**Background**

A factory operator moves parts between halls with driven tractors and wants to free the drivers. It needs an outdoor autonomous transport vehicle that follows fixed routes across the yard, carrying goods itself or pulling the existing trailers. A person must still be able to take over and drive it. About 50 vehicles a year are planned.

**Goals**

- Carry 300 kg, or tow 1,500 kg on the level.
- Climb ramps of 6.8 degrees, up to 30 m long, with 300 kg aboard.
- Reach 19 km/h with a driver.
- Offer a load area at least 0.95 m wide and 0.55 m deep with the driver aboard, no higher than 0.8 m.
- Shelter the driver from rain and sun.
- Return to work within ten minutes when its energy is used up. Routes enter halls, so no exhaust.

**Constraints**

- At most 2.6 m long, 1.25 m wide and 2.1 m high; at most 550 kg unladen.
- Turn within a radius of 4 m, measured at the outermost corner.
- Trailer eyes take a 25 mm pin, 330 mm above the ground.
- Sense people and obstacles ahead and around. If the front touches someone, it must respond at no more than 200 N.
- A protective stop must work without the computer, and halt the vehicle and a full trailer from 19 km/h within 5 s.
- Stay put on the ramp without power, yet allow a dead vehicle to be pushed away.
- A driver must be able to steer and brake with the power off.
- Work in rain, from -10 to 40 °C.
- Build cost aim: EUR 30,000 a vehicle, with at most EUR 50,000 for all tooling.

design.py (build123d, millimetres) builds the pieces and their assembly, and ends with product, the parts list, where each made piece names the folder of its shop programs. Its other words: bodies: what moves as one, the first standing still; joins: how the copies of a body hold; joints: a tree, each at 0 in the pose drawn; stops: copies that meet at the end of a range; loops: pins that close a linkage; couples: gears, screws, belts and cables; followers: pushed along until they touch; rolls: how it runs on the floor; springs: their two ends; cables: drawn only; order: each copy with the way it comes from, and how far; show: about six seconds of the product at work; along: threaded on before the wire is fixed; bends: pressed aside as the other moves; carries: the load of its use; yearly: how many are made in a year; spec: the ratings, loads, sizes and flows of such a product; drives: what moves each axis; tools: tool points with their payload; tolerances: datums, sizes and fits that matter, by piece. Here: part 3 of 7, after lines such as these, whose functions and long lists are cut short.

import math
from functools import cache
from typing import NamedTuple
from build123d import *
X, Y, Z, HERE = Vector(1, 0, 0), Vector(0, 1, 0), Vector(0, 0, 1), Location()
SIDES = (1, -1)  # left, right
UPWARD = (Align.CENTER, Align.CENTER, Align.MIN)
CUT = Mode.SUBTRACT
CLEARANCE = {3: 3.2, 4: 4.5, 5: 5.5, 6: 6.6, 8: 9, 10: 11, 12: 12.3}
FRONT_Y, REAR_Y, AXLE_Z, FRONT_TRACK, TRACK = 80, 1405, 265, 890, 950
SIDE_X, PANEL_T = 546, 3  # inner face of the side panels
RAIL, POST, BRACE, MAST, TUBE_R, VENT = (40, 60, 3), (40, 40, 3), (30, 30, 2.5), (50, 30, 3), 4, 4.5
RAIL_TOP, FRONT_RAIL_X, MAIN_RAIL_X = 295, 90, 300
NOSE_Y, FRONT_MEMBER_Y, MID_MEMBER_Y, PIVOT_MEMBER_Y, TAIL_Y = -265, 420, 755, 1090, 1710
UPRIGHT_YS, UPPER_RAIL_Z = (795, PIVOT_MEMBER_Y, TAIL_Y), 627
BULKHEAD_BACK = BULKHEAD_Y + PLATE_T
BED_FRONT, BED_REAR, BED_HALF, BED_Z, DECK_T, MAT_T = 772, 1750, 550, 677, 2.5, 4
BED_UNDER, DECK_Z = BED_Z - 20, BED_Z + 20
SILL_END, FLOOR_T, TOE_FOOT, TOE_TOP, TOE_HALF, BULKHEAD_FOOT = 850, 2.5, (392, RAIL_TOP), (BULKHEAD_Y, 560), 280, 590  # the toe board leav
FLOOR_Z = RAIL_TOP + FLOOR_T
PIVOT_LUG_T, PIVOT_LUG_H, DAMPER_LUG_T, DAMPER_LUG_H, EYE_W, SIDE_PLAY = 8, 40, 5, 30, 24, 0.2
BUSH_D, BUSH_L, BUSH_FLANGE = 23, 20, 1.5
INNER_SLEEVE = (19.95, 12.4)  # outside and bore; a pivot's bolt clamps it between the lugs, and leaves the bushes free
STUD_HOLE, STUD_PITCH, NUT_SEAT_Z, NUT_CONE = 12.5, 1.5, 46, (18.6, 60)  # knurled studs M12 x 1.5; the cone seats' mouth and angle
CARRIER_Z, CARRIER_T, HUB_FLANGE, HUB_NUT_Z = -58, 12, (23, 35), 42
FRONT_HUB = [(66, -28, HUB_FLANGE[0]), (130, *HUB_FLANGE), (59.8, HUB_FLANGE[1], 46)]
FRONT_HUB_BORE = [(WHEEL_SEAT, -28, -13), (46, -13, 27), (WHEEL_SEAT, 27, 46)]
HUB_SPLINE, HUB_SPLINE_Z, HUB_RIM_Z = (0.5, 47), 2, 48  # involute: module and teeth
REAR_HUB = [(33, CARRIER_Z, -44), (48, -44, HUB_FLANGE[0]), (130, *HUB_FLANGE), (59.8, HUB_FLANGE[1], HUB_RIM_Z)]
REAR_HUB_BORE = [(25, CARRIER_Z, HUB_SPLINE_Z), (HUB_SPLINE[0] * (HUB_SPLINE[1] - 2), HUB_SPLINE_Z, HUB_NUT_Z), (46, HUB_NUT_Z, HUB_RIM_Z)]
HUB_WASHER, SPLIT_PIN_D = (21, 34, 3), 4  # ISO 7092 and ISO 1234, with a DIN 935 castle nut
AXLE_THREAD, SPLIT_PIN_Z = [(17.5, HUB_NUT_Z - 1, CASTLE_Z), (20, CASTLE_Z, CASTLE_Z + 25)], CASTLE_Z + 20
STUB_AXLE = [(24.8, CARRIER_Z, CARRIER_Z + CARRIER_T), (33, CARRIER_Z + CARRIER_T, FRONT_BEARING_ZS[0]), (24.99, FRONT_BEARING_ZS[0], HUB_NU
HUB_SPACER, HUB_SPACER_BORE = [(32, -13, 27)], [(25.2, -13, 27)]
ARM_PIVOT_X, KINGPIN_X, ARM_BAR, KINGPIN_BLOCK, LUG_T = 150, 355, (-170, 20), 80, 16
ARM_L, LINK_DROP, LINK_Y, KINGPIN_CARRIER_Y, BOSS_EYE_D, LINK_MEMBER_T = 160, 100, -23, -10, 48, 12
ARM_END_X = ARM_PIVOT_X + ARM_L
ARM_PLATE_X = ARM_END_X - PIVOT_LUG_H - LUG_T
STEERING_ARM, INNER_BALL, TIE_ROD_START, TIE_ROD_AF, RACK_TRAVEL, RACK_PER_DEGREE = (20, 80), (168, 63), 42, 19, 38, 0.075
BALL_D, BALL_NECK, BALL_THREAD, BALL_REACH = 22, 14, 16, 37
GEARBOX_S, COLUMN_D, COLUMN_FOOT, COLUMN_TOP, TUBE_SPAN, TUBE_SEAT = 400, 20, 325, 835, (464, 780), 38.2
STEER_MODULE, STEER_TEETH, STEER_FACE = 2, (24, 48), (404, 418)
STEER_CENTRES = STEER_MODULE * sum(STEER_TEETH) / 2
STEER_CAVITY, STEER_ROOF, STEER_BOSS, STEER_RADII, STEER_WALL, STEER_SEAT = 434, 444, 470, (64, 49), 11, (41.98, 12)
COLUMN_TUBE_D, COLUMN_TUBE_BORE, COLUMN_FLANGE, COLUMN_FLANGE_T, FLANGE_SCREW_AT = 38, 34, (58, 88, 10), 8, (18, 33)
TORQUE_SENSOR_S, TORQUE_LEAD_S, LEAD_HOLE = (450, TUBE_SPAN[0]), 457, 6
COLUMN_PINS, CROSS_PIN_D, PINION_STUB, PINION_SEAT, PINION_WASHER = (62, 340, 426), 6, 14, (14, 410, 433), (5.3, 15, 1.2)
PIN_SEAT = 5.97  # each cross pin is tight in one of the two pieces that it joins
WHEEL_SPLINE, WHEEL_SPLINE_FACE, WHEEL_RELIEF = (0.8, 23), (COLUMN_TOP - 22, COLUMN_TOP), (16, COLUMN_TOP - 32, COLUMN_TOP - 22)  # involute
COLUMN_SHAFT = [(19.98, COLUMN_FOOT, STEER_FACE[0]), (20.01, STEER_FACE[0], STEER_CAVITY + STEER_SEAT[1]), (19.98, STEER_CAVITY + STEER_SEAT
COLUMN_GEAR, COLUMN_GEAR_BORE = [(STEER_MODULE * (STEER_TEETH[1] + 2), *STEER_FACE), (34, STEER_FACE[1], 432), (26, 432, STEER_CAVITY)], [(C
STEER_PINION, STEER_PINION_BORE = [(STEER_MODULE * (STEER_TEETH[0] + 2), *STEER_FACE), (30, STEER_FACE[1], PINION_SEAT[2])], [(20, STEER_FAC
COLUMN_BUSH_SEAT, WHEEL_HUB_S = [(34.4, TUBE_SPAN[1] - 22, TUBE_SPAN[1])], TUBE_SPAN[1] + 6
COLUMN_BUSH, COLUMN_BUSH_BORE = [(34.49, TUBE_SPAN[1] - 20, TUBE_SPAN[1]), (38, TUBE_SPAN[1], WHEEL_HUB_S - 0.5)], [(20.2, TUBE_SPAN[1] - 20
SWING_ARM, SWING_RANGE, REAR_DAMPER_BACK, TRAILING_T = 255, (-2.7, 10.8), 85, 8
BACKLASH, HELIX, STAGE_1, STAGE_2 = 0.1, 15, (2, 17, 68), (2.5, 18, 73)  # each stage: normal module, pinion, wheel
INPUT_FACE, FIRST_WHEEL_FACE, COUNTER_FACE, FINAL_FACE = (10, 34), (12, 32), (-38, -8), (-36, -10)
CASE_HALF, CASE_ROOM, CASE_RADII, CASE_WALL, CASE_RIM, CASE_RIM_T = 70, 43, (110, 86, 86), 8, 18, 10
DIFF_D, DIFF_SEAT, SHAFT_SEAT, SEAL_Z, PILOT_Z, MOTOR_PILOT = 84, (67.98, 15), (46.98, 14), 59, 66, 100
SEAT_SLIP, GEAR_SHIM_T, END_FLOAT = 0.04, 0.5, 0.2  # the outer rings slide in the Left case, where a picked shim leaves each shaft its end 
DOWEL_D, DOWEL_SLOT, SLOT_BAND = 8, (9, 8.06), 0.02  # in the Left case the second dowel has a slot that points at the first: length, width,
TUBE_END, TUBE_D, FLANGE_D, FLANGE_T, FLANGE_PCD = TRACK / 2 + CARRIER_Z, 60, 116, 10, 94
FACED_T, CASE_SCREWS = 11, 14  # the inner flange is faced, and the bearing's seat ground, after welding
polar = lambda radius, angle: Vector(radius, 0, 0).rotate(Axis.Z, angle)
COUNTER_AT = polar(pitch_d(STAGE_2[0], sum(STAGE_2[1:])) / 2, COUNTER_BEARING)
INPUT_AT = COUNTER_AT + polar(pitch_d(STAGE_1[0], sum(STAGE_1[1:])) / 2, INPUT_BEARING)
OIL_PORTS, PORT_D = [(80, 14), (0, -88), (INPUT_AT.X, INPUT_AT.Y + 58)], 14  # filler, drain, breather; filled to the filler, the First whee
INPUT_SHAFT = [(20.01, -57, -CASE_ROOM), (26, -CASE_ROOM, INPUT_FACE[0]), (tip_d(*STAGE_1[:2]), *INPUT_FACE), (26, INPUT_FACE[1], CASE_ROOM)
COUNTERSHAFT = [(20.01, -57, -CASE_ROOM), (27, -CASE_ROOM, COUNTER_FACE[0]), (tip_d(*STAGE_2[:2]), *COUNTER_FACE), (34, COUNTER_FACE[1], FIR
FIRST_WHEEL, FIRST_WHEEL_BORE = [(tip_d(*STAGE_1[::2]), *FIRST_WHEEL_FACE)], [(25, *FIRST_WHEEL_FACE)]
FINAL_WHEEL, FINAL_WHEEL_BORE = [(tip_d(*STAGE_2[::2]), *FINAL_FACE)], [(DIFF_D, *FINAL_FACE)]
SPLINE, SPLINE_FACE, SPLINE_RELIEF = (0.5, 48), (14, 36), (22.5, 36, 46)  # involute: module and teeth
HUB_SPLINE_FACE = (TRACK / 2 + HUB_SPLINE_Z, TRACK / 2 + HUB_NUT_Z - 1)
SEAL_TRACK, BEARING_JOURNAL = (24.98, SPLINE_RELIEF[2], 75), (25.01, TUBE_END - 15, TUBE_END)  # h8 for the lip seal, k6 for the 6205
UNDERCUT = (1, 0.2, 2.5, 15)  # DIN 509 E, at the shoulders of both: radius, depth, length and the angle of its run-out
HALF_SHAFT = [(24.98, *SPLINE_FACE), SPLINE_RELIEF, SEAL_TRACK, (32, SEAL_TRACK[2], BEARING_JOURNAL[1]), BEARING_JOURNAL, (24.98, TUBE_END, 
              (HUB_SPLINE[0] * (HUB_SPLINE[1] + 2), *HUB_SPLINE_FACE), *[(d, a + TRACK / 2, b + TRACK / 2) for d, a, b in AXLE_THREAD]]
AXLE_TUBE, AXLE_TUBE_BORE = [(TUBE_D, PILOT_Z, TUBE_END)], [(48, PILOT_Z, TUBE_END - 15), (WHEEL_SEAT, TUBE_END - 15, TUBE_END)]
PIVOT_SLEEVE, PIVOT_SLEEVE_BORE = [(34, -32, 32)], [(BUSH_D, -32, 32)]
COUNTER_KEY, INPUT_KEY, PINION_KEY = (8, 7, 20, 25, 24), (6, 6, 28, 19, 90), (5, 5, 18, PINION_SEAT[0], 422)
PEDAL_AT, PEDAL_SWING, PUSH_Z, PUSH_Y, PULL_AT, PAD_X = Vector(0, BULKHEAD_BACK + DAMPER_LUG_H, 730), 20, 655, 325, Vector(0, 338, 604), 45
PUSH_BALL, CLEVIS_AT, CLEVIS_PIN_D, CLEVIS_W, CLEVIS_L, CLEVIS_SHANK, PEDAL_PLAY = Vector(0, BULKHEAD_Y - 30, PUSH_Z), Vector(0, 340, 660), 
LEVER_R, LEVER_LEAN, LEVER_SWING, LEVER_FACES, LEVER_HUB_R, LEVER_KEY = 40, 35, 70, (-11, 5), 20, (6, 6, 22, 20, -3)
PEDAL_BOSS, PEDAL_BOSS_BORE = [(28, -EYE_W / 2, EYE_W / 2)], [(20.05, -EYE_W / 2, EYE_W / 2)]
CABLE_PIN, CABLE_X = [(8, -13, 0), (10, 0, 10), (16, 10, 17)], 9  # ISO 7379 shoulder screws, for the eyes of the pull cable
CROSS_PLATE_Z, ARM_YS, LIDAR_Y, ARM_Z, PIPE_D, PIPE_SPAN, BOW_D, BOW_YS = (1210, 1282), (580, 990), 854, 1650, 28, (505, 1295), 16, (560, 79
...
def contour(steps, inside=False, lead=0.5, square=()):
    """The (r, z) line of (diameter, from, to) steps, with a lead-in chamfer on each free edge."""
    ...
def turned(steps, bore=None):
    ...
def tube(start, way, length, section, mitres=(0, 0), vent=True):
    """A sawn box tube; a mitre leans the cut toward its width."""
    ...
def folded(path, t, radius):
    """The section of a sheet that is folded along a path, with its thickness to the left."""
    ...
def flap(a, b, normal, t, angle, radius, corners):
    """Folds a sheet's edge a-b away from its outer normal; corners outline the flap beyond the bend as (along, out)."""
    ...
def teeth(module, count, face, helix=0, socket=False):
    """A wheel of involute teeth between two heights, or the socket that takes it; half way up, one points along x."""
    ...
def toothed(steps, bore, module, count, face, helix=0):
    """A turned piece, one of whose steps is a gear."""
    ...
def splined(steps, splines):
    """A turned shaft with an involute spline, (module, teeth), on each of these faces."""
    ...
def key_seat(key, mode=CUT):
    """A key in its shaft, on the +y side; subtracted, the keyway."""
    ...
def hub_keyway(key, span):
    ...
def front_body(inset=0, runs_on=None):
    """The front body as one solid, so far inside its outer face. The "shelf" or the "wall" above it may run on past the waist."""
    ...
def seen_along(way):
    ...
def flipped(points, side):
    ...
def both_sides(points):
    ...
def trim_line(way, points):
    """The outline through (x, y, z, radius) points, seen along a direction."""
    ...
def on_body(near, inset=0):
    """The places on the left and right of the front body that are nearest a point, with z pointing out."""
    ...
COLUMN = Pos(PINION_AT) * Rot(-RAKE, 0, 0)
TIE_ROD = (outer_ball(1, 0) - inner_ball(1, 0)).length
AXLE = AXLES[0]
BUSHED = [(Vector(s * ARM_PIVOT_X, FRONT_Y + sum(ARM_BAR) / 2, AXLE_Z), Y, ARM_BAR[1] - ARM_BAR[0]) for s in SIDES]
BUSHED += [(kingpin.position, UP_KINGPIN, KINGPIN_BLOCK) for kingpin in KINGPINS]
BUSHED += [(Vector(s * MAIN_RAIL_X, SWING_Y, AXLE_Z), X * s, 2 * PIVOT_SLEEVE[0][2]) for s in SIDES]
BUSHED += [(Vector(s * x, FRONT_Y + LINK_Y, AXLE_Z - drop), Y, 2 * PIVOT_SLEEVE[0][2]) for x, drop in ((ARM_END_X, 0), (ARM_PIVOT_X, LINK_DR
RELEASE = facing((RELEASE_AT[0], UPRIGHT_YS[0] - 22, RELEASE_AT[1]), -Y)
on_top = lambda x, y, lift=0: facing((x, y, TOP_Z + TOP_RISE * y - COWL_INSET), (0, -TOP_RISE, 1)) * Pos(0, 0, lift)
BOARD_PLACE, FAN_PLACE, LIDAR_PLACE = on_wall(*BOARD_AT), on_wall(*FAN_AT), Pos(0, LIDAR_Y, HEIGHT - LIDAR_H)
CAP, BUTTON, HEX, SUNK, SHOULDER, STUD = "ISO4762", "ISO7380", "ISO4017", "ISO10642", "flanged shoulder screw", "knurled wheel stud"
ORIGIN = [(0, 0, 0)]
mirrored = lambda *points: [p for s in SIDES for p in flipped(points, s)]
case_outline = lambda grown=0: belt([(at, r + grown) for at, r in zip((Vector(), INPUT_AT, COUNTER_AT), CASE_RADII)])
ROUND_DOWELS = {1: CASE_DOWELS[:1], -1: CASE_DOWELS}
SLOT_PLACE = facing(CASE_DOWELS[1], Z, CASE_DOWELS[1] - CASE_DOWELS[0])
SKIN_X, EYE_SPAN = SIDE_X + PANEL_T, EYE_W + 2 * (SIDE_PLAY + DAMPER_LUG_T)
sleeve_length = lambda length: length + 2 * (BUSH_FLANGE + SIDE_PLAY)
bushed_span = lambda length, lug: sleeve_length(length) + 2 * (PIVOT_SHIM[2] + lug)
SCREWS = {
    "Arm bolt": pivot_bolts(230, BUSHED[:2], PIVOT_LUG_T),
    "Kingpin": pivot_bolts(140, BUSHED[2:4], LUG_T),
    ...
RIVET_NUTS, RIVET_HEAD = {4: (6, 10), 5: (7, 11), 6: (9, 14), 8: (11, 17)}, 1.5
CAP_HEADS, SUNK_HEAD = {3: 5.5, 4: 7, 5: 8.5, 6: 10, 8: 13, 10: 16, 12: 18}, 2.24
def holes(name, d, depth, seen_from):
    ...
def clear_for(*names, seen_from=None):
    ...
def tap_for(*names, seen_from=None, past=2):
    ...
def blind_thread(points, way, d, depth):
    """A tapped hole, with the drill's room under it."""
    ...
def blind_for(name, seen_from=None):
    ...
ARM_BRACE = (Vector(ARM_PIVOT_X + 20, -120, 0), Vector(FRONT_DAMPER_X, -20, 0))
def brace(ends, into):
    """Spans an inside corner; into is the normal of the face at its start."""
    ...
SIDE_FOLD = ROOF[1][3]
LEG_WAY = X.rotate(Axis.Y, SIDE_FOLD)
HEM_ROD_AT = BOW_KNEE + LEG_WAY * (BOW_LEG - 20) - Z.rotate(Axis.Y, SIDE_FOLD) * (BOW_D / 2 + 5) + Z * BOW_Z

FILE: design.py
def make_canopy_cover():
    """Coated polyester, cut flat; its eight flaps are sewn together at the corners."""
    ring = both_sides(ROOF)
    folds = [c[3] for c in ROOF] + [c[3] for c in ROOF[-2::-1]] + [VALANCE_FOLD]
    corners = [Vector(c[0], c[1], ROOF_Z) for c in ring]
    edges = list(zip(corners, corners[1:] + corners[:1]))
    hinges = [Axis(a - Z * (FOLD_R + FABRIC_T), b - a) for a, b in edges]
    faces = [Plane(Vertex(a).rotate(hinge, fold).center(), (b - a).normalized(), Z.rotate(Axis((0, 0, 0), b - a), fold)) for (a, b), hinge, fold in zip(edges, hinges, folds)]
    with BuildPart() as part:
        prism([c[:2] for c in ring], flat(ROOF_Z - FABRIC_T), FABRIC_T)
        for k, ((a, b), face) in enumerate(zip(edges, faces)):
            def hip(other, z, gap):
                u, v, _ = face.to_local_coords(face.intersect(faces[other % 8]).intersect(flat(z)))
                return u + gap, -v
            length, start = (b - a).length, ROOF_Z - 16
            flap(a + (b - a) / length, b - (b - a) / length, Z, FABRIC_T, folds[k], FOLD_R,
                 [(1, 0), (length - 1, 0), hip(k + 1, start, -0.8), hip(k + 1, ring[(k + 1) % 8][2], -0.8), hip(k - 1, ring[k][2], 0.8), hip(k - 1, start, 0.8)])
        rods([(0, LIDAR_Y, ROOF_Z - FABRIC_T)], Z, STALK_D + 0.5, FABRIC_T, CUT)
        rods([(0, LIDAR_Y + LIDAR_LEAD, ROOF_Z - FABRIC_T)], Z, 8, FABRIC_T, CUT)
    return part.part


def make_cover_strap():
    """A loop of webbing that holds the cover to a bow."""
    with BuildPart() as part:
        r, top = BOW_D / 2 + FABRIC_T, BOW_D / 2 - FABRIC_T
        prism(folded([(-r - 20, top), (-r, top), (-r, -r), (r, -r), (r, top), (r + 20, top)], FABRIC_T, 3), side_plane(-12.5), 25)
    return part.part


def make_tie_strap(reach):
    """A buckled loop of webbing that is sewn to the cover's side, and draws it over the hem rod toward a canopy pipe."""
    with BuildPart() as part:
        pipe, rod = Vector(reach, 0, PIPE_Z), HEM_ROD_AT
        seam = rod + Z.rotate(Axis.Y, SIDE_FOLD) * (BOW_D + 5 - 2 - STRAP_T)
        loop = lambda by: belt([((at.X, at.Z), r + by) for at, r in ((pipe, PIPE_D / 2), (rod, 5), (seam, 2), (seam - LEG_WAY * 25, 2))])
        prism(loop(STRAP_T), front_plane(12.5), 25)
        buckle = Plane(facing((pipe + rod) / 2, Y.cross(rod - pipe)))
        prism(rounded_box(50, 32, 6), buckle.offset(6), 12)
        prism(loop(0), front_plane(20), 40, CUT)
    return part.part


def make_lidar_stalk():
    with BuildPart() as part:
        foot = Vector(0, LIDAR_Y, STALK_FOOT)
        rods([foot], Z, STALK_D, LIDAR_PLACE.position.Z - LIDAR_PLATE_T - foot.Z)
        blind_for("Stalk screw")
        rods([STALK_PIN_AT], Z, STALK_PIN[0], STALK_PIN[1], CUT)
    return part.part


def make_lidar_plate():
    with BuildPart() as part:
        rods([(0, 0, -LIDAR_PLATE_T)], Z, LIDAR_D, LIDAR_PLATE_T)
        rods([(0, LIDAR_LEAD, -LIDAR_PLATE_T)], Z, 10, LIDAR_PLATE_T, CUT)
        clear_for("Lidar screw")
    return part.part


def make_camera_bracket():
    with BuildPart() as part:
        prism(rounded_box(44, BOW_Z + 4 - CAMERA_AT.Z + 20, 4, (0, (BOW_Z + 4 + CAMERA_AT.Z - 20) / 2)), front_plane(CAMERA_AT.Y), 3)
        clear_for("Camera screw")
    return part.part


# ---------------------------------------------------------------- body panels
def on_tool(way, skew=0):
    """A formed panel is drawn as it lies on its tool, z along the pull; this is that tool's place on the vehicle."""
    return seen_along(way).location * Rot(0, 0, skew)


TOOLS = {"Nose": on_tool(NOSE_WAY, 30), "Cowl": on_tool(COWL_WAY), "Fascia": on_tool(FASCIA_WAY, 30), "Cabinet cover": on_tool(CABINET_WAY, 5),
         "Left fender": on_tool(FENDER_WAY), "Right fender": on_tool(*flipped([FENDER_WAY], -1))}


def lay_on_tool(part, name):
    add(TOOLS[name].inverse() * part.part, mode=Mode.REPLACE)


def panel(way, edge, inset=0, runs_on=None):
    """The part of the solid front body that lies inside an outline."""
    add(front_body(inset, runs_on))
    extrude(trim_line(way, edge), 1600, dir=way, mode=Mode.INTERSECT)


def pierce(places, d):
    with Locations(*places):
        Cylinder(d / 2, 24, mode=CUT)


def fender(side):
    panel(flipped([FENDER_WAY], side)[0], flipped(FENDER_EDGE, side))
    add(front_body(WALL), mode=CUT)
    pierce([on_body(at)[SIDES.index(side)] for at in (FENDER_TOP_SCREW, FENDER_FRONT_SCREW)], PANEL_HOLE)
    pierce([on_body(INDICATOR)[SIDES.index(side)]], CLEARANCE[6])
    pierce([on_body(INDICATOR)[SIDES.index(side)] * Pos(18 * side, 0, 0)], 8.5)


def make_left_fender():
    with BuildPart() as part:
        fender(1)
        lay_on_tool(part, "Left fender")
    return part.part


def make_right_fender():
    with BuildPart() as part:
        fender(-1)
        lay_on_tool(part, "Right fender")
    return part.part


def recess(grown=0):
    """The scanner's recess in the nose."""
    (mouth_y, floor_y), sections = RECESS_Y, []
    flare = [(m - f) / 2 / (floor_y - mouth_y) for m, f in zip(RECESS_MOUTH, RECESS_FLOOR)]
    for y in (floor_y + grown, mouth_y - 20):
        w, h = (f + 2 * (floor_y - y) * slope + 2 * grown * math.hypot(1, slope) for f, slope in zip(RECESS_FLOOR, flare))
        sections.append(front_plane(y) * rounded_box(w, h, 20 + (floor_y - y) * 0.25 + grown * 1.3, (0, RECESS_Z)).outer_wire())
    solid = Solid.make_loft(sections, ruled=True)
    return solid.fillet(RECESS_BLEND + grown, solid.faces().sort_by(Axis.Y)[-1].edges())


@cache
def nose_body(inset):
    """The nose as a solid; the rim of its recess is chamfered."""
    body, hollow = front_body(LAP + inset, "shelf"), recess(inset)
    solid = body.cut(hollow).solid()
    rim, inner, outer = Wire(new_edges(body, hollow, combined=solid)), [], []
    cheeks = body.faces().filter_by(lambda face: abs(face.center().X) < 130 and 300 < face.center().Z < 600 and face.center().Y < 0)
    for at in rim.positions([k / 48 for k in range(48)]):
        face, wall = (faces.sort_by(lambda f: f.distance_to(at))[0].normal_at(at) for faces in (cheeks, hollow.faces()))
        middle, across = (face - wall).normalized(), (face + wall).normalized()
        on_chamfer = at - middle * (RECESS_BLEND + WALL - inset) * (1 / middle.dot(face) - 1)
        inner.append(on_chamfer - across * 12)
        outer.append(on_chamfer + across * 12)
    ends = [[Vector(p.X / 2, RECESS_Y[1] - 6, (p.Z + RECESS_Z) / 2) for p in inner], [Vector(p.X, RECESS_Y[0] - 40, p.Z) for p in outer]]
    loops = [Wire([Edge.make_spline(points, periodic=True, parameters=list(range(49)))]) for points in (ends[0], inner, outer, ends[1])]
    return solid.cut(Solid.make_loft(loops, ruled=True)).solid()


NOSE_WINDOW = [(SCANNER_WINDOW[0] / 2, RECESS_Y[1], RECESS_Z + s * SCANNER_WINDOW[1] / 2, 5) for s in SIDES]


def make_nose():
    with BuildPart() as part:
        add(nose_body(0))
        extrude(trim_line(NOSE_WAY, both_sides(NOSE_EDGE)), 1600, dir=NOSE_WAY, mode=Mode.INTERSECT)
        add(nose_body(WALL), mode=CUT)
        extrude(trim_line(NOSE_WAY, both_sides(NOSE_WINDOW)), 1600, dir=NOSE_WAY, mode=CUT)
        for place, d in zip(on_body(FENDER_FRONT_SCREW), LOCATING_HOLES):
            pierce([place], d)
        lay_on_tool(part, "Nose")
    return part.part


def make_cowl():
    with BuildPart() as part:
        panel(COWL_WAY, both_sides(COWL_EDGE), COWL_INSET, "wall")
        add(front_body(LAP + WALL, "wall"), mode=CUT)
        pierce([place for at in (FASCIA_SCREW, FENDER_TOP_SCREW, COWL_SCREW) for place in on_body(at)], PANEL_HOLE)
        pierce([on_top(*p) for p in mirrored(STOP_AT)], 31)
        pierce([on_top(*p) for p in mirrored(*START_AT)], 25)
        lay_on_tool(part, "Cowl")
    return part.part

def make_fascia():
    with BuildPart() as part:
        panel(FASCIA_WAY, both_sides(FASCIA_EDGE), 0, "wall")
        add(front_body(WALL, "wall"), mode=CUT)
        extrude(trim_line(FASCIA_WAY, both_sides(LAMP_SLOT)), 1600, dir=FASCIA_WAY, mode=CUT)
        for place, d in zip(on_body(FASCIA_SCREW), LOCATING_HOLES):
            pierce([place], d)
        lay_on_tool(part, "Fascia")
    return part.part


def corner_body(side, inset):
    """A slab whose face has the dimple for a corner lidar."""
    u, v, w, h, depth = CORNER_DIMPLE
    rim = lambda z, at: Pos(0, 0, z) * rounded_box(w + 2 * at, h + 2 * at, 18 + at, (side * u, v)).outer_wire()
    spread = lambda z: 0.75 * z + 1.25 * inset
    dimple = Solid.make_loft([rim(z, spread(z)) for z in (-depth - inset, 2)], ruled=True)
    return Solid.make_box(500, 500, 60, Plane((-250, -250, -60 - inset))).cut(dimple).solid()


corner_edge = lambda side: outline([(side * u, v, 4) for u, v in CORNER_EDGE])
corner_window = lambda side: rounded_box(*CORNER_WINDOW, 6, (side * CORNER_LIDAR_AT[0], CORNER_LIDAR_AT[1]))


def corner_panel(side):
    add(corner_body(side, 0))
    prism(corner_edge(side), flat(-40), 50, Mode.INTERSECT)
    add(corner_body(side, WALL), mode=CUT)
    prism(corner_window(side), flat(-40), 50, CUT)
    pierce([HERE, Pos(side * CORNER_SCREW_AT[0], CORNER_SCREW_AT[1], 0)], PANEL_HOLE)


def make_left_corner():
    with BuildPart() as part:
        corner_panel(1)
    return part.part


def make_right_corner():
    with BuildPart() as part:
        corner_panel(-1)
    return part.part


def make_button_pod():
    with BuildPart() as part:
        prism(rounded_box(92, 128, 30), flat(0), 5)
        for (x, y), d in zip((STOP_AT, *START_AT), (22.3, 16.3, 16.3)):
            rods([Plane(on_top(*POD_AT)).to_local_coords(on_top(x, y).position)], Z, d, 5, CUT)
    return part.part


@cache
def cabinet_body(inset):
    """Upright below its knee, then leaning in to a flat top; the leaning face is slightly crowned."""
    lean = math.atan2(SKIN_X - CABINET_TOP_X, CABINET_TOP - CABINET_KNEE)
    bend = lambda angle: inset * math.tan(angle / 2)
    section = lambda fall: outline([(inset - SKIN_X, 400), (inset - SKIN_X, CABINET_KNEE - bend(lean) - fall / math.tan(lean), 60 - inset),
                                    (fall + bend(math.pi / 2 - lean) - CABINET_TOP_X, CABINET_TOP - inset, 28 - inset), (200, CABINET_TOP - inset), (200, 400)]).outer_wire()
    front = Plane((0, 235, 936), z_dir=(0, -0.98, 0.2)).offset(-inset)
    solid = Solid.make_loft([front_plane(y) * section(fall) for y, fall in CABINET_CROWN]).split(front, Keep.BOTTOM).solid()
    rim = [e for e in solid.faces().filter_by(front).sort_by(SortBy.AREA)[-1].edges() if e.center().X < -1 and e.center().Z > 401]
    return solid.fillet(16 - inset, rim)


def make_cabinet_cover():
    with BuildPart() as part:
        add(cabinet_body(0))
        extrude(trim_line(CABINET_WAY, CABINET_EDGE), 1600, dir=CABINET_WAY, mode=Mode.INTERSECT)
        add(cabinet_body(WALL), mode=CUT)
        clear_for("Cabinet screw", seen_from=HERE)
        lay_on_tool(part, "Cabinet cover")
    return part.part


def make_cover_seal():
    """Its lip is drawn as it lies on fender and cowl"""
    with BuildPart() as part:
        pairs = [(Vector(a), Vector(b)) for a, b in COVER_SEAL]
        middles, sections = [(a + b) / 2 for a, b in pairs], []
        for (a, b), before, after in zip(pairs, middles[:1] + middles, middles[1:] + middles[-1:]):
            half = (after - before).cross(b - a).normalized() * 2
            sections.append(Face(Wire.make_polygon([a - half, b - half, b + half, a + half])))
        loft(sections, ruled=True)
    return part.part


WALL_GROMMETS, WALL_BEND = [(465, 935), (335, 535)], 8  # to the mast, with sealed units under it; to the cab
WALL_TOP, WALL_FRONT, WALL_FLAP = CABINET_TOP - WALL - WALL_T - WALL_BEND, BULKHEAD_BACK + 2, (295, 585)
# The wall reaches forward over the cowl and up into the cover's corner, 4 short of both
WALL_NOSE = [(WALL_FLAP[0], WALL_TOP - 1), (290, WALL_TOP - 1), (290, 1014), (259, 1014, 9), (243, 935), (WALL_FRONT, 937)]


def make_wall_seal():
    """Drawn into the cover and the cowl, which squeeze it by 30 %."""
    with BuildPart() as part:
        plane, top = side_plane(WALL_X - 14), CABINET_TOP - WALL + 1.8
        prism([WALL_NOSE[0], (WALL_FLAP[0], top), (254, top, 14), (236.5, 929.5), (264, 931), (264, 920), (WALL_FRONT, 920), (WALL_FRONT, 940)], plane, 14)
        prism([*WALL_NOSE, (WALL_FLAP[0], 937)], plane, 14, CUT)
    return part.part


def make_cabinet_wall():
    """Carries the electrics and draws off their heat; its flaps close the cabinet's back and bear the cover. The fan blows in through its slots, and the air leaves under its foot."""
    with BuildPart() as part:
        (front, rear), top, low, high = WALL_FLAP, WALL_TOP, (750, 701), (606, 998)
        prism([(400, 310), (771, 310), (771, 684), (741, 693), low, high, (594, 991), (rear, 991), (rear, top), (front, top), *WALL_NOSE, (WALL_FRONT, 578)], side_plane(WALL_X - WALL_T), WALL_T)
        back = (Vector(high) - Vector(low)).length
        flap((WALL_X, *low), (WALL_X, *high), X, WALL_T, 90, WALL_BEND, [(0, 0), (back, 0), (back, 236), (0, 318)])
        flap((WALL_X, rear, top), (WALL_X, front, top), X, WALL_T, 90, WALL_BEND, [(0, 0), (rear - front, 0), (rear - front, 25), (0, 25)])
        rods([(WALL_X, *hole) for hole in WALL_GROMMETS], -X, 30, WALL_T, CUT)
        rods([head.position for head in SCREWS["Board screw"].heads()], X, 4.2, 20, CUT)
        with BuildSketch(Plane(FAN_PLACE)):
            for row, length in ((-3, 36), (-2, 56), (-1, 70), (0, 74), (1, 70), (2, 56), (3, 36)):
                with Locations((0, 10.5 * row)):
                    SlotOverall(length, 6)
        extrude(amount=-WALL_T, mode=CUT)
        clear_for("Wall screw")
        tap_for("Cabinet screw", "Unit screw", "Fan screw", seen_from=HERE)
    return part.part


def side_panel(points, x=SIDE_X):
    prism(points, side_plane(x), PANEL_T)
    rods([(x, *ARCH_AT)], X, 2 * ARCH_R, PANEL_T, CUT)
    clear_for("Side screw", "Mid panel screw", seen_from=HERE)


FRONT_PANEL = [(772, RAIL_TOP - 1), (SILL_END + 6, RAIL_TOP - 1), (SILL_END + 6, 286), (PANEL_SEAM - 1, 286), (PANEL_SEAM - 1, BED_UNDER - 1), (772, BED_UNDER - 1)]
HATCH_Y, HATCH_TOP = (BATTERY_Y[0] - 6, BATTERY_Y[1] + 6), LOCK_Z + 22


def make_rear_panel():
    with BuildPart() as part:
        side_panel([(PANEL_SEAM + 1, TAIL_FOOT), (BED_REAR - 2, TAIL_FOOT, 12), (BED_REAR - 2, BED_UNDER - 1), (PANEL_SEAM + 1, BED_UNDER - 1)])
    return part.part


def make_right_panel():
    with BuildPart() as part:
        side_panel(FRONT_PANEL, -SKIN_X)
    return part.part


def make_left_panel():
    with BuildPart() as part:
        side_panel(FRONT_PANEL)
        block((SIDE_X, SKIN_X), (HATCH_Y[0] - 2, HATCH_Y[1] + 2), (280, HATCH_TOP + 2), mode=CUT)
    return part.part


def make_battery_hatch():
    """Screwed to the pack; its two latches bear behind the Panel rail."""
    with BuildPart() as part:
        foot = RAIL_TOP + 2
        prism(rounded_box(HATCH_Y[1] - HATCH_Y[0], HATCH_TOP - foot, 4, (BATTERY_MID, (HATCH_TOP + foot) / 2)), side_plane(HATCH_X), HATCH_T)
        prism(rounded_box(*GRIP, (BATTERY_MID, GRIP_Z)), side_plane(HATCH_X), HATCH_T, CUT)
        rods([(HATCH_X, y, LOCK_Z) for y in LOCK_YS], X, 17, HATCH_T, CUT)
        clear_for("Hatch screw", "Lock screw", seen_from=HERE)
    return part.part


def make_mid_panel():
    with BuildPart() as part:
        side_panel([(446, RAIL_TOP - 1), (770, RAIL_TOP - 1), (770, CABINET_FOOT - 5), (379, CABINET_FOOT - 5)], -SKIN_X)
    return part.part


SEAT_PANEL_HOLE = (-400, 430)


def make_seat_panel():
    with BuildPart() as part:
        prism(rounded_box(1078, BED_UNDER - FLOOR_Z - 2, 3, (0, (BED_UNDER + FLOOR_Z) / 2)), front_plane(UPRIGHT_YS[0] - 20), 2)
        rods([(SEAT_PANEL_HOLE[0], UPRIGHT_YS[0] - 20, SEAT_PANEL_HOLE[1])], -Y, 50, 2, CUT)
        pierce([RELEASE], 16.3)
        clear_for("Seat panel screw")
    return part.part


TAIL_LAMPS = [facing(p, Y) for p in mirrored((440, TAIL_Y + 20 + PANEL_T, 590))]


def make_tail_panel():
    with BuildPart() as part:
        prism(rounded_box(2 * SIDE_X - 2, BED_UNDER - 1 - TAIL_FOOT, 4, (0, (BED_UNDER - 1 + TAIL_FOOT) / 2)), front_plane(TAIL_Y + 20 + PANEL_T), PANEL_T)
        pierce(TAIL_LAMPS, CLEARANCE[6])
        pierce([lamp * Pos(18, 0, 0) for lamp in TAIL_LAMPS], 11)
        clear_for("Tail screw", "Rear flap screw")
    return part.part


def make_deck():
    with BuildPart() as part:
        block((-BED_HALF, BED_HALF), (BED_FRONT, BED_REAR), (DECK_Z, DECK_Z + DECK_T), 5)
        clear_for("Deck screw", "Seat screw")
    return part.part


def make_mat():
    with BuildPart() as part:
        block((-BED_HALF, BED_HALF), (BED_FRONT, BED_REAR), (DECK_Z + DECK_T, DECK_Z + DECK_T + MAT_T), 5)
        rods(SCREWS["Deck screw"].seats, Z, 14, MAT_T, CUT)
        clear_for("Seat screw")
    return part.part


def make_front_flap():
    with BuildPart() as part:
        prism(rounded_box(146, 108, 5, (471, 200)), front_plane(FRONT_MEMBER_Y + 20 + FLAP_T), FLAP_T)
        clear_for("Front flap screw")
    return part.part


def make_rear_flap():
    with BuildPart() as part:
        prism(rounded_box(145, TAIL_FOOT + 32 - 219, 5, (FLAP_XS[1], (TAIL_FOOT + 32 + 219) / 2)), front_plane(TAIL_Y + 20), FLAP_T)
        clear_for("Rear flap screw")
    return part.part


def make_flap_strip():
    with BuildPart() as part:
        prism(rounded_box(FLAP_PITCH + 50, 16, 3), flat(0), STRIP_T)
        rods(mirrored((FLAP_PITCH / 2, 0, 0)), Z, CLEARANCE[6], STRIP_T, CUT)
    return part.part


# ---------------------------------------------------------------- front suspension and steering
def make_arm_bar():
    with BuildPart() as part:
        block((ARM_PIVOT_X - 20, ARM_PIVOT_X + 20), ARM_BAR, (-20, 20))
        rods([(ARM_PIVOT_X, ARM_BAR[0], 0)], Y, BUSH_D, ARM_BAR[1] - ARM_BAR[0], CUT)
    return part.part


def make_arm_tube():
    with BuildPart() as part:
        tube((ARM_PIVOT_X + 20, 0, 0), X, ARM_PLATE_X - ARM_PIVOT_X - 20, POST)
    return part.part


def make_arm_plate():
    """Closes the arm's tube, and carries the lugs of its outer pivot."""
    with BuildPart() as part:
        prism(rounded_box(bushed_span(BUSHED[6][2], PIVOT_LUG_T + 4), 56, 4, (LINK_Y, 0)), side_plane(ARM_PLATE_X), LUG_T)
    return part.part


def make_link_plate():
    """Two of them, clamped on the pivots' sleeves, are a link."""
    with BuildPart() as part:
        prism(belt([((s * ARM_L / 2, 0), 16) for s in SIDES]), flat(-PIVOT_LUG_T / 2), PIVOT_LUG_T)
        rods(mirrored((ARM_L / 2, 0, -PIVOT_LUG_T / 2)), Z, CLEARANCE[12], PIVOT_LUG_T, CUT)
    return part.part


def make_kingpin_carrier():
    """Joins the ends of arm and link to the kingpin's block; its waist leaves the knuckle room to steer."""
    with BuildPart() as part:
        face, half, plane = KINGPIN_X - 20, KINGPIN_BLOCK / 2 - 2, front_plane(LUG_T / 2)
        prism([(face, half), (face - 12, half, 6), (ARM_END_X - 20, 0), (ARM_END_X - 20, -LINK_DROP), (face - 9, -LINK_DROP), (face - 9, -half - 4, 6), (face, -half)], plane, LUG_T)
        for z in (0, -LINK_DROP):
            prism(disc(BOSS_EYE_D, (ARM_END_X, z)), plane, LUG_T)
            prism(disc(PIVOT_SLEEVE[0][0] + 0.3, (ARM_END_X, z)), plane, LUG_T, CUT)
    return part.part


def make_arm_brace():
    with BuildPart() as part:
        brace(ARM_BRACE, X)
    return part.part


def make_kingpin_block():
    with BuildPart() as part:
        Box(40, 40, KINGPIN_BLOCK)
        Hole(BUSH_D / 2)
    return part.part


def inner_sleeve(length):
    rods([(0, 0, -length / 2)], Z, INNER_SLEEVE[0], length)
    Hole(INNER_SLEEVE[1] / 2)


def make_arm_sleeve():
    with BuildPart() as part:
        inner_sleeve(sleeve_length(BUSHED[0][2]))
    return part.part


def make_kingpin_sleeve():
    with BuildPart() as part:
        inner_sleeve(sleeve_length(BUSHED[2][2]))
    return part.part


def make_swing_sleeve():
    with BuildPart() as part:
        inner_sleeve(sleeve_length(BUSHED[4][2]))
    return part.part


def make_pedal_sleeve():
    with BuildPart() as part:
        inner_sleeve(EYE_W + 2 * SIDE_PLAY)
    return part.part


def make_knuckle_plate():
    with BuildPart() as part:
        prism([(36, -66, 8), (36, 66, 8), (-40, 66, 30), (-118, 48, 14), (-118, -48, 14), (-40, -66, 30)], flat(CARRIER_Z), CARRIER_T)
        rods([(0, 0, CARRIER_Z)], Z, STUB_AXLE[0][0] + 0.4, CARRIER_T, CUT)
        clear_for("Caliper bolt")
    return part.part


KNUCKLE_REACH = FRONT_TRACK / 2 - KINGPIN_X + CARRIER_Z


def make_knuckle_lug():
    with BuildPart() as part:
        prism([(KNUCKLE_REACH, -28), (KNUCKLE_REACH, 28), (-22, 22, 18), (-22, -22, 18)], flat(-LUG_T / 2), LUG_T)
        Hole(CLEARANCE[12] / 2)
    return part.part


def make_steering_arm():
    with BuildPart() as part:
        x, y = -STEERING_ARM[0], STEERING_ARM[1]
        prism([(KNUCKLE_REACH, -28), (KNUCKLE_REACH, 28), (16, 38, 10), (x + 24, y + 22, 20), (x - 24, y + 22, 20), (-32, 30, 40), (-22, -22, 18)], flat(-LUG_T / 2), LUG_T)
        Hole(CLEARANCE[12] / 2)
        rods([(x, y, -LUG_T / 2)], Z, BALL_THREAD, LUG_T, CUT)
    return part.part


def make_stub_axle():
    with BuildPart() as part:
        turned(STUB_AXLE)
        cross_hole([SPLIT_PIN_Z], SPLIT_PIN_D)
    return part.part


def make_front_hub():
    with BuildPart() as part:
        turned(FRONT_HUB, FRONT_HUB_BORE)
        holes("Wheel stud", STUD_HOLE, HUB_FLANGE[1] - HUB_FLANGE[0], None)
    return part.part


def make_hub_spacer():
    with BuildPart() as part:
        turned(HUB_SPACER, HUB_SPACER_BORE)
    return part.part


def make_tie_rod():
    """Its inner thread is left-handed, so that a spanner on its hexagon sets the toe."""
    with BuildPart() as part:
        prism([polar(TIE_ROD_AF / math.sqrt(3), 60 * k) for k in range(6)], side_plane(TIE_ROD_START), TIE_ROD - 2 * TIE_ROD_START)
        blind_thread([(TIE_ROD_START, 0, 0)], X, 12, 26)
        blind_thread([(TIE_ROD - TIE_ROD_START, 0, 0)], -X, 12, 26)
    return part.part


def cross_hole(heights, d=CROSS_PIN_D):
    rods([(0, -30, z) for z in heights], Y, d, 60, CUT)


def make_column_shaft():
    with BuildPart() as part:
        for d, low, high in COLUMN_SHAFT:
            rods([(0, 0, low)], Z, d, high - low)
        teeth(*WHEEL_SPLINE, WHEEL_SPLINE_FACE)
        cross_hole(COLUMN_PINS[1:])
        blind_for("Steering wheel screw")
    return part.part


def make_column_gear():
    with BuildPart() as part:
        toothed(COLUMN_GEAR, COLUMN_GEAR_BORE, STEER_MODULE, STEER_TEETH[1], STEER_FACE)
        cross_hole(COLUMN_PINS[2:], PIN_SEAT)
    return part.part


def make_steering_pinion():
    with BuildPart() as part:
        toothed(STEER_PINION, STEER_PINION_BORE, STEER_MODULE, STEER_TEETH[0], STEER_FACE)
        hub_keyway(PINION_KEY, (STEER_FACE[0], PINION_SEAT[2]))
    return part.part


steer_outline = lambda inset=0: belt([((0, 0), STEER_RADII[0] - inset), ((-STEER_CENTRES, 0), STEER_RADII[1] - inset)])


def make_steering_case():
    with BuildPart() as part:
        prism(steer_outline(), flat(GEARBOX_S), STEER_ROOF - GEARBOX_S)
        prism(rounded_box(*COLUMN_FLANGE), flat(STEER_ROOF), STEER_BOSS - STEER_ROOF)
        prism(steer_outline(STEER_WALL), flat(GEARBOX_S), STEER_CAVITY - GEARBOX_S, CUT)
        for x, d, low, high in ((0, STEER_SEAT[0], STEER_CAVITY, STEER_CAVITY + STEER_SEAT[1]), (0, 32, STEER_CAVITY, STEER_BOSS), (0, TUBE_SEAT, TORQUE_SENSOR_S[0], STEER_BOSS), (-STEER_CENTRES, 40, STEER_CAVITY, STEER_ROOF)):
            rods([(x, 0, low)], Z, d, high - low, CUT)
        clear_for("Steering motor screw", seen_from=COLUMN)
        rods([(0, 0, TORQUE_LEAD_S)], -Y, LEAD_HOLE, COLUMN_FLANGE[1] / 2, CUT)
        blind_for("Gearbox screw")
        blind_for("Column flange screw")
    return part.part


def make_column_tube():
    with BuildPart() as part:
        rods([(0, 0, TUBE_SPAN[0])], Z, COLUMN_TUBE_D, TUBE_SPAN[1] - TUBE_SPAN[0])
        for d, low, high in ((COLUMN_TUBE_BORE, *TUBE_SPAN), *COLUMN_BUSH_SEAT):
            rods([(0, 0, low)], Z, d, high - low, CUT)
    return part.part


def make_column_flange():
    """Welded round the tube, whose end stands through it and centres it in the case."""
    with BuildPart() as part:
        prism(rounded_box(*COLUMN_FLANGE), flat(STEER_BOSS), COLUMN_FLANGE_T)
        rods([(0, 0, STEER_BOSS)], Z, COLUMN_TUBE_D + 0.3, COLUMN_FLANGE_T, CUT)
        clear_for("Column flange screw")
    return part.part


def make_column_bush():
    with BuildPart() as part:
        turned(COLUMN_BUSH, COLUMN_BUSH_BORE)
    return part.part


# ---------------------------------------------------------------- brake pedal and its actuator
PAD_ENDS = (Vector(0, 484, 426), Vector(0, 466, 468))
LEVER_SCREW = Vector(-LEVER_HUB_R, 0, sum(LEVER_FACES) / 2)
PEDAL_PAD = facing((PAD_ENDS[0] + PAD_ENDS[1]) / 2 + X * PAD_X, (PAD_ENDS[1] - PAD_ENDS[0]).cross(X))


def make_brake_pedal():
    """It rests on the master piston's own stop; its tail meets the bulkhead only if a foot lifts it."""
    with BuildPart() as part:
        rest = BULKHEAD_BACK + PEDAL_PLAY
        prism([(rest, 762, 2), (rest, 750, 2), (BULKHEAD_BACK + 9, 738, 6), (BULKHEAD_BACK + 10, 708, 15), (PUSH_Y, 690, 8), (PUSH_Y, 590, 20), tuple(PAD_ENDS[0])[1:], tuple(PAD_ENDS[1])[1:],
               (425, 535, 60), (356, 612, 30), (356, 715, 30), (312, 762, 20)], side_plane(-5), 10)
        rods([PEDAL_AT - X * 5], X, PEDAL_BOSS[0][0] + 0.2, 10, CUT)
        rods([PULL_AT - X * 5], X, CABLE_PIN[0][0], 10, CUT)
        rods([CLEVIS_AT - X * 5], X, CLEVIS_PIN_D, 10, CUT)
    return part.part


def make_pedal_boss():
    with BuildPart() as part:
        turned(PEDAL_BOSS, PEDAL_BOSS_BORE)
    return part.part


def make_pedal_pad():
    with BuildPart() as part:
        prism(rounded_box(110, 60, 12), flat(0), 5)
    return part.part


def brake_lever_blank():
    with BuildPart() as part:
        low, high = LEVER_FACES
        prism(belt([((0, 0), LEVER_HUB_R), ((LEVER_R, 0), 13)]), flat(low), high - low)
        Hole(LEVER_KEY[3] / 2)
        rods([(LEVER_R, 0, low)], Z, CABLE_PIN[0][0], high - low, CUT)
        rods([LEVER_SCREW], X, 6, LEVER_HUB_R, CUT)
    return part.part


def make_brake_lever():
    """Keyed to the actuator's shaft; a set screw keeps it in its place."""
    with BuildPart() as part:
        add(brake_lever_blank())
        hub_keyway(LEVER_KEY, LEVER_FACES)
    return part.part


# ---------------------------------------------------------------- transaxle
def case_seats(wider=0, deeper=0):
    """Bores of a half: centre, diameter, from and to (counted from the split)."""
    seat = lambda at, size: (at, size[0] + wider, CASE_ROOM, CASE_ROOM + size[1] + deeper)
    return [seat(Vector(), DIFF_SEAT), (Vector(), 56, CASE_ROOM, SEAL_Z), (Vector(), 40, CASE_ROOM, CASE_HALF), *[bore for at in (COUNTER_AT, INPUT_AT) for bore in (seat(at, SHAFT_SEAT), (at, 35, CASE_ROOM, SEAL_Z))]]


INNER_BORES = {1: [*case_seats(SEAT_SLIP, GEAR_SHIM_T + END_FLOAT), (INPUT_AT, 35, CASE_ROOM, CASE_HALF)], -1: case_seats()}
OUTER_BORES = {1: [(Vector(), TUBE_D + 0.05, PILOT_Z, CASE_HALF), (INPUT_AT, MOTOR_PILOT, CASE_HALF - 3, CASE_HALF)], -1: [(Vector(), TUBE_D + 0.05, PILOT_Z, CASE_HALF)]}


def case_half(side):
    layer = lambda face, low, high, mode=Mode.ADD: prism(face, flat(min(side * low, side * high)), high - low, mode)
    layer(case_outline(), 0, CASE_HALF)
    layer(case_outline(CASE_RIM), 0, CASE_RIM_T)
    layer(case_outline(-CASE_WALL), 0, CASE_ROOM, CUT)
    for at, d, low, high in INNER_BORES[side] + OUTER_BORES[side]:
        layer(disc(d, at), low, high, CUT)
    rods([at - Z * CASE_RIM_T for at in ROUND_DOWELS[side]], Z, DOWEL_D, 2 * CASE_RIM_T, CUT)
    blind_for("Tube screw", AXLE)


def dowel_slot():
    """Takes up what the dowels' distance differs between the halves, and still keeps them from turning."""
    with BuildSketch(SLOT_PLACE, mode=Mode.PRIVATE) as slot:
        SlotOverall(*DOWEL_SLOT)
    return slot.sketch.face()


def make_left_case():
    with BuildPart() as part:
        case_half(1)
        prism(dowel_slot(), flat(0), CASE_RIM_T, CUT)
        clear_for("Case screw")
        blind_for("Motor screw", AXLE)
    return part.part


def make_right_case():
    with BuildPart() as part:
        case_half(-1)
        tap_for("Case screw")
        rods([(*port, -CASE_HALF) for port in OIL_PORTS], Z, PORT_D, CASE_HALF - CASE_ROOM, CUT)
    return part.part


def make_input_shaft():
    with BuildPart() as part:
        toothed(INPUT_SHAFT, None, *STAGE_1[:2], INPUT_FACE, HELIX)
        key_seat(INPUT_KEY)
    return part.part

def make_countershaft():
    with BuildPart() as part:
        toothed(COUNTERSHAFT, None, *STAGE_2[:2], COUNTER_FACE, -HELIX)
        key_seat(COUNTER_KEY)
    return part.part


def make_first_wheel():
    with BuildPart() as part:
        toothed(FIRST_WHEEL, FIRST_WHEEL_BORE, *STAGE_1[::2], FIRST_WHEEL_FACE, -HELIX)
        hub_keyway(COUNTER_KEY, FIRST_WHEEL_FACE)
    return part.part


def make_final_wheel():
    with BuildPart() as part:
        toothed(FINAL_WHEEL, FINAL_WHEEL_BORE, *STAGE_2[::2], FINAL_FACE, HELIX)
        tap_for("Final wheel screw", past=14)
    return part.part


def undercut(d, shoulder, way):
    """Rounds the corner of a shoulder, and lets the grinding wheel run out; the seat lies that way from it."""
    radius, depth, length, angle = UNDERCUT
    floor, ramp = d / 2 - depth, depth / math.tan(math.radians(angle))
    rods([(0, 0, shoulder)], Z * way, d + 1, length, CUT)
    spun([(r, shoulder + way * z, corner) for r, z, corner in ((0, -1, 0), (floor + 2 * radius, -1, 0), (floor + 2 * radius, 0, 0), (floor, 0, radius), (floor, length - ramp, 0), (d / 2, length, 0), (0, length, 0))])


def make_half_shaft():
    with BuildPart() as part:
        splined(HALF_SHAFT, {SPLINE_FACE: SPLINE, HUB_SPLINE_FACE: HUB_SPLINE})
        undercut(SEAL_TRACK[0], SEAL_TRACK[2], -1)
        undercut(*BEARING_JOURNAL[:2], 1)
        cross_hole([TRACK / 2 + SPLIT_PIN_Z], SPLIT_PIN_D)
    return part.part


def make_axle_tube():
    with BuildPart() as part:
        turned(AXLE_TUBE, AXLE_TUBE_BORE)
    return part.part


def axle_flange(z, t):
    rods([(0, 0, z)], Z, FLANGE_D, t)
    rods([(0, 0, z)], Z, TUBE_D + 0.3, t, CUT)


def make_inner_flange():
    with BuildPart() as part:
        axle_flange(CASE_HALF, FACED_T)
        clear_for("Tube screw")
    return part.part


def make_outer_flange():
    with BuildPart() as part:
        axle_flange(CARRIER_Z - FLANGE_T, FLANGE_T)
        tap_for("Carrier screw")
    return part.part


def make_trailing_plate():
    with BuildPart() as part:
        prism(belt([((-SWING_ARM, 0), 28), ((0, 0), 46)]), flat(-TRAILING_T / 2), TRAILING_T)
        prism(belt([((0, 0), 46), ((REAR_DAMPER_BACK, 0), 20)]), flat(-TRAILING_T / 2), TRAILING_T)
        for x, d in ((-SWING_ARM, PIVOT_SLEEVE[0][0] + 0.3), (0, TUBE_D + 0.3), (REAR_DAMPER_BACK, CLEARANCE[12])):
            rods([(x, 0, -TRAILING_T / 2)], Z, d, TRAILING_T, CUT)
    return part.part


def make_pivot_sleeve():
    with BuildPart() as part:
        turned(PIVOT_SLEEVE, PIVOT_SLEEVE_BORE)
    return part.part


def make_caliper_carrier():
    """It also keeps the wheel bearing in its tube."""
    with BuildPart() as part:
        prism(belt([((0, 0), FLANGE_D / 2 + 4), ((-100, 32), 18), ((-100, -32), 18)]), flat(CARRIER_Z), CARRIER_T)
        rods([(0, 0, CARRIER_Z)], Z, 42, CARRIER_T, CUT)
        clear_for("Caliper bolt", "Carrier screw")
    return part.part


def make_rear_hub():
    with BuildPart() as part:
        turned(REAR_HUB, REAR_HUB_BORE)
        holes("Wheel stud", STUD_HOLE, HUB_FLANGE[1] - HUB_FLANGE[0], None)
        teeth(*HUB_SPLINE, REAR_HUB_BORE[1][1:], socket=True)
    return part.part


def make_interface_board():
    with BuildPart() as part:
        prism(rounded_box(*BOARD[:2], 2), flat(0), BOARD[2])
        rods([(x, y, 0) for x, y, _ in SCREWS["Board screw"].seats], Z, CLEARANCE[3], BOARD[2], CUT)
    return part.part


# ---------------------------------------------------------------- standard parts
AF = {6: 10, 8: 13, 10: 16, 12: 18, 16: 24, 20: 30}


def hexagon(across, low, high, mode=Mode.ADD):
    prism([polar(across / math.sqrt(3), 60 * k) for k in range(6)], flat(low), high - low, mode)


@cache
def make_screw(kind, d, length):
    with BuildPart() as part:
        r, lead = d / 2, min(0.6, 0.12 * d)
        if kind == HEX:
            hexagon(AF[d], 0, {6: 4, 8: 5.3, 10: 6.4}[d])
        elif kind == CAP:
            head = CAP_HEADS[d] / 2
            spun([(0, 0), (head, 0), (head, 0.9 * d), (head - 0.08 * d, d), (0, d)])
            hexagon(0.8 * d, 0.45 * d, d, CUT)
        elif kind == SUNK:
            spun([(0, 0), (SUNK_HEAD * r, 0), (r, r - SUNK_HEAD * r), (0, r - SUNK_HEAD * r)])
        else:
            head = {5: 9.5, 6: 10.5, 8: 14}[d] / 2
            spun([(0, 0), (head, 0), (head, 0.08 * d), (0.9 * head, 0.22 * d), (0.7 * head, 0.41 * d), (0.4 * d, 0.55 * d), (0, 0.55 * d)])
            hexagon(0.62 * d, 0.2 * d, d, CUT)
        spun([(0, 0), (r, 0), (r, lead - length), (r - lead, -length), (0, -length)])
        if kind == SUNK:
            hexagon(0.62 * d, -0.38 * d, 0, CUT)
    return part.part


@cache
def make_shoulder_screw(d, length, shoulder):
    with BuildPart() as part:
        head = CUSHION[0] / 2
        spun([(0, 2.8), (3.2, 2.8, 4), (head, 0.8), (head, 0), (SHOULDER_D / 2, 0), (SHOULDER_D / 2, -shoulder), (d / 2, -shoulder), (d / 2, 0.6 - length), (d / 2 - 0.6, -length), (0, -length)])
        hexagon(4, 0, 3, CUT)
    return part.part


def make_rivet_nut(d):
    """Its neck folds to a collar behind the wall; drawn straight"""
    with BuildPart() as part:
        hole, length = RIVET_NUTS[d]
        spun([(d / 2, 0), (hole / 2 + RIVET_HEAD, 0), (hole / 2, -RIVET_HEAD), (hole / 2, -length), (d / 2, -length)])
    return part.part


@cache
def make_nut(d, kind="ISO7040"):
    with BuildPart() as part:
        across = AF[d]
        body = {"ISO7040": {6: 5.2, 8: 6.8, 10: 8.4}.get(d, 0.9 * d), "ISO4035": d / 2, "DIN935": 0.8 * d}[kind]
        hexagon(across, 0, body)
        lead, corner = 0.062 * across, across / math.sqrt(3)
        spun([(0, 0), (across / 2, 0), (corner + 0.1, lead), (corner + 0.1, body - lead), (across / 2, body), (0, body)], Mode.INTERSECT)
        if kind == "ISO7040":
            spun([(0, body), (0.47 * across, body), (0.4 * across, body + 0.3 * d), (0, body + 0.3 * d)])
        if kind == "DIN935":
            rods([(0, 0, body)], Z, across - 2, 0.3 * d)
            with Locations((0, 0, body)), PolarLocations(0, 3, angular_range=180):
                Box(SPLIT_PIN_D + 0.5, 2 * across, d, align=UPWARD, mode=CUT)
        rods(ORIGIN, Z, d, 2 * d, CUT)
    return part.part


def cone_radius(z):
    """Of a wheel nut's cone, so far above its seat's mouth."""
    return NUT_CONE[0] / 2 + z * math.tan(math.radians(NUT_CONE[1] / 2))


def make_wheel_nut():
    with BuildPart() as part:
        hexagon(21, 2, 16)
        spun([(0, -3.5), (cone_radius(-3.5), -3.5), (cone_radius(2), 2), (10, 16), (10, 26, 9), (0, 26)])
        rods([(0, 0, -3.5)], Z, 12, 22, CUT)
    return part.part


def make_wheel_stud():
    """Its knurl is drawn as a plain shank"""
    with BuildPart() as part:
        stud = SCREWS["Wheel stud"]
        turned([(stud.d, -stud.length, -11), (STUD_HOLE + 0.06, -11, 0), (18, 0, 4)])
    return part.part


def make_split_pin():
    """Along z from where it enters the thread; its legs are spread over the nut's crown once it is in."""
    with BuildPart() as part:
        rods([(0, 0, -1)], Z, SPLIT_PIN_D - 0.3, 26)
        rods([(-1.8, 0, -3.4)], X, 7.4, 3.6)
        rods([(-1.8, 0, -3.4)], X, 3.6, 3.6, CUT)
        block((-7, 7), (-1.8, 1.8), (23.85, 25.65))
    return part.part


@cache
def make_ring(bore, outside, width):
    """A seal, a washer, a standoff or a panel nut."""
    with BuildPart() as part:
        Cylinder(outside / 2, width, align=UPWARD)
        Hole(bore / 2)
    return part.part


# Ball and roller bearings to ISO 15: bore, the inner ring's outside, outside, width
BEARINGS = {"6004": (20, 27, 42, 12), "6008": (40, 49, 68, 15), "6204": (20, 28.6, 47, 14), "6205": (25, 33.6, 52, 15), "NJ204": (20, 29.5, 47, 14)}
OPEN_BEARINGS = ("6008", "6204", "NJ204")


@cache
def make_race(size, outer, corner=0.5):
    """In the transaxle's open bearings, balls or rollers are drawn as a plain ring on the outer race, which lies in the inner race's track"""
    bore, middle, outside, width = BEARINGS[size]
    rollers = size.startswith("NJ")
    track, rib = middle - 3, 2.5 if rollers else width / 4
    with BuildPart() as part:
        spun(contour([(outside if outer else middle, 0, width)]) + contour([(middle + 0.6 if outer else bore, 0, width)], True, corner)[::-1])
        if size in OPEN_BEARINGS and outer:
            add(Pos(0, 0, rib + 0.1) * make_ring(track + 0.6, middle + 2, width - 2 * rib - 0.2))
        elif size in OPEN_BEARINGS:
            add(Pos(0, 0, rib) * make_ring(track, middle + 2, width if rollers else width - 2 * rib), mode=CUT)
    return part.part


@cache
def make_pin(d, length):
    with BuildPart() as part:
        turned([(d, 0, length)])
    return part.part


def make_set_screw(d, length):
    with BuildPart() as part:
        turned([(d, -length, 0)])
        hexagon(d / 2, -d / 2, 0, CUT)
    return part.part


def make_cable_pin():
    with BuildPart() as part:
        turned(CABLE_PIN)
        hexagon(5, 13, 17, CUT)
    return part.part


def make_key(key):
    with BuildPart() as part:
        key_seat(key, Mode.ADD)
    return part.part


def make_bush():
    with BuildPart() as part:
        turned([(BUSH_D, -BUSH_L, 0), (30, 0, BUSH_FLANGE)], [(20.02, -BUSH_L, BUSH_FLANGE)])
    return part.part


def make_oil_plug():
    with BuildPart() as part:
        turned([(PORT_D, -12, 0), (19, 0, 3)])
        hexagon(6, -4, 3, CUT)
    return part.part
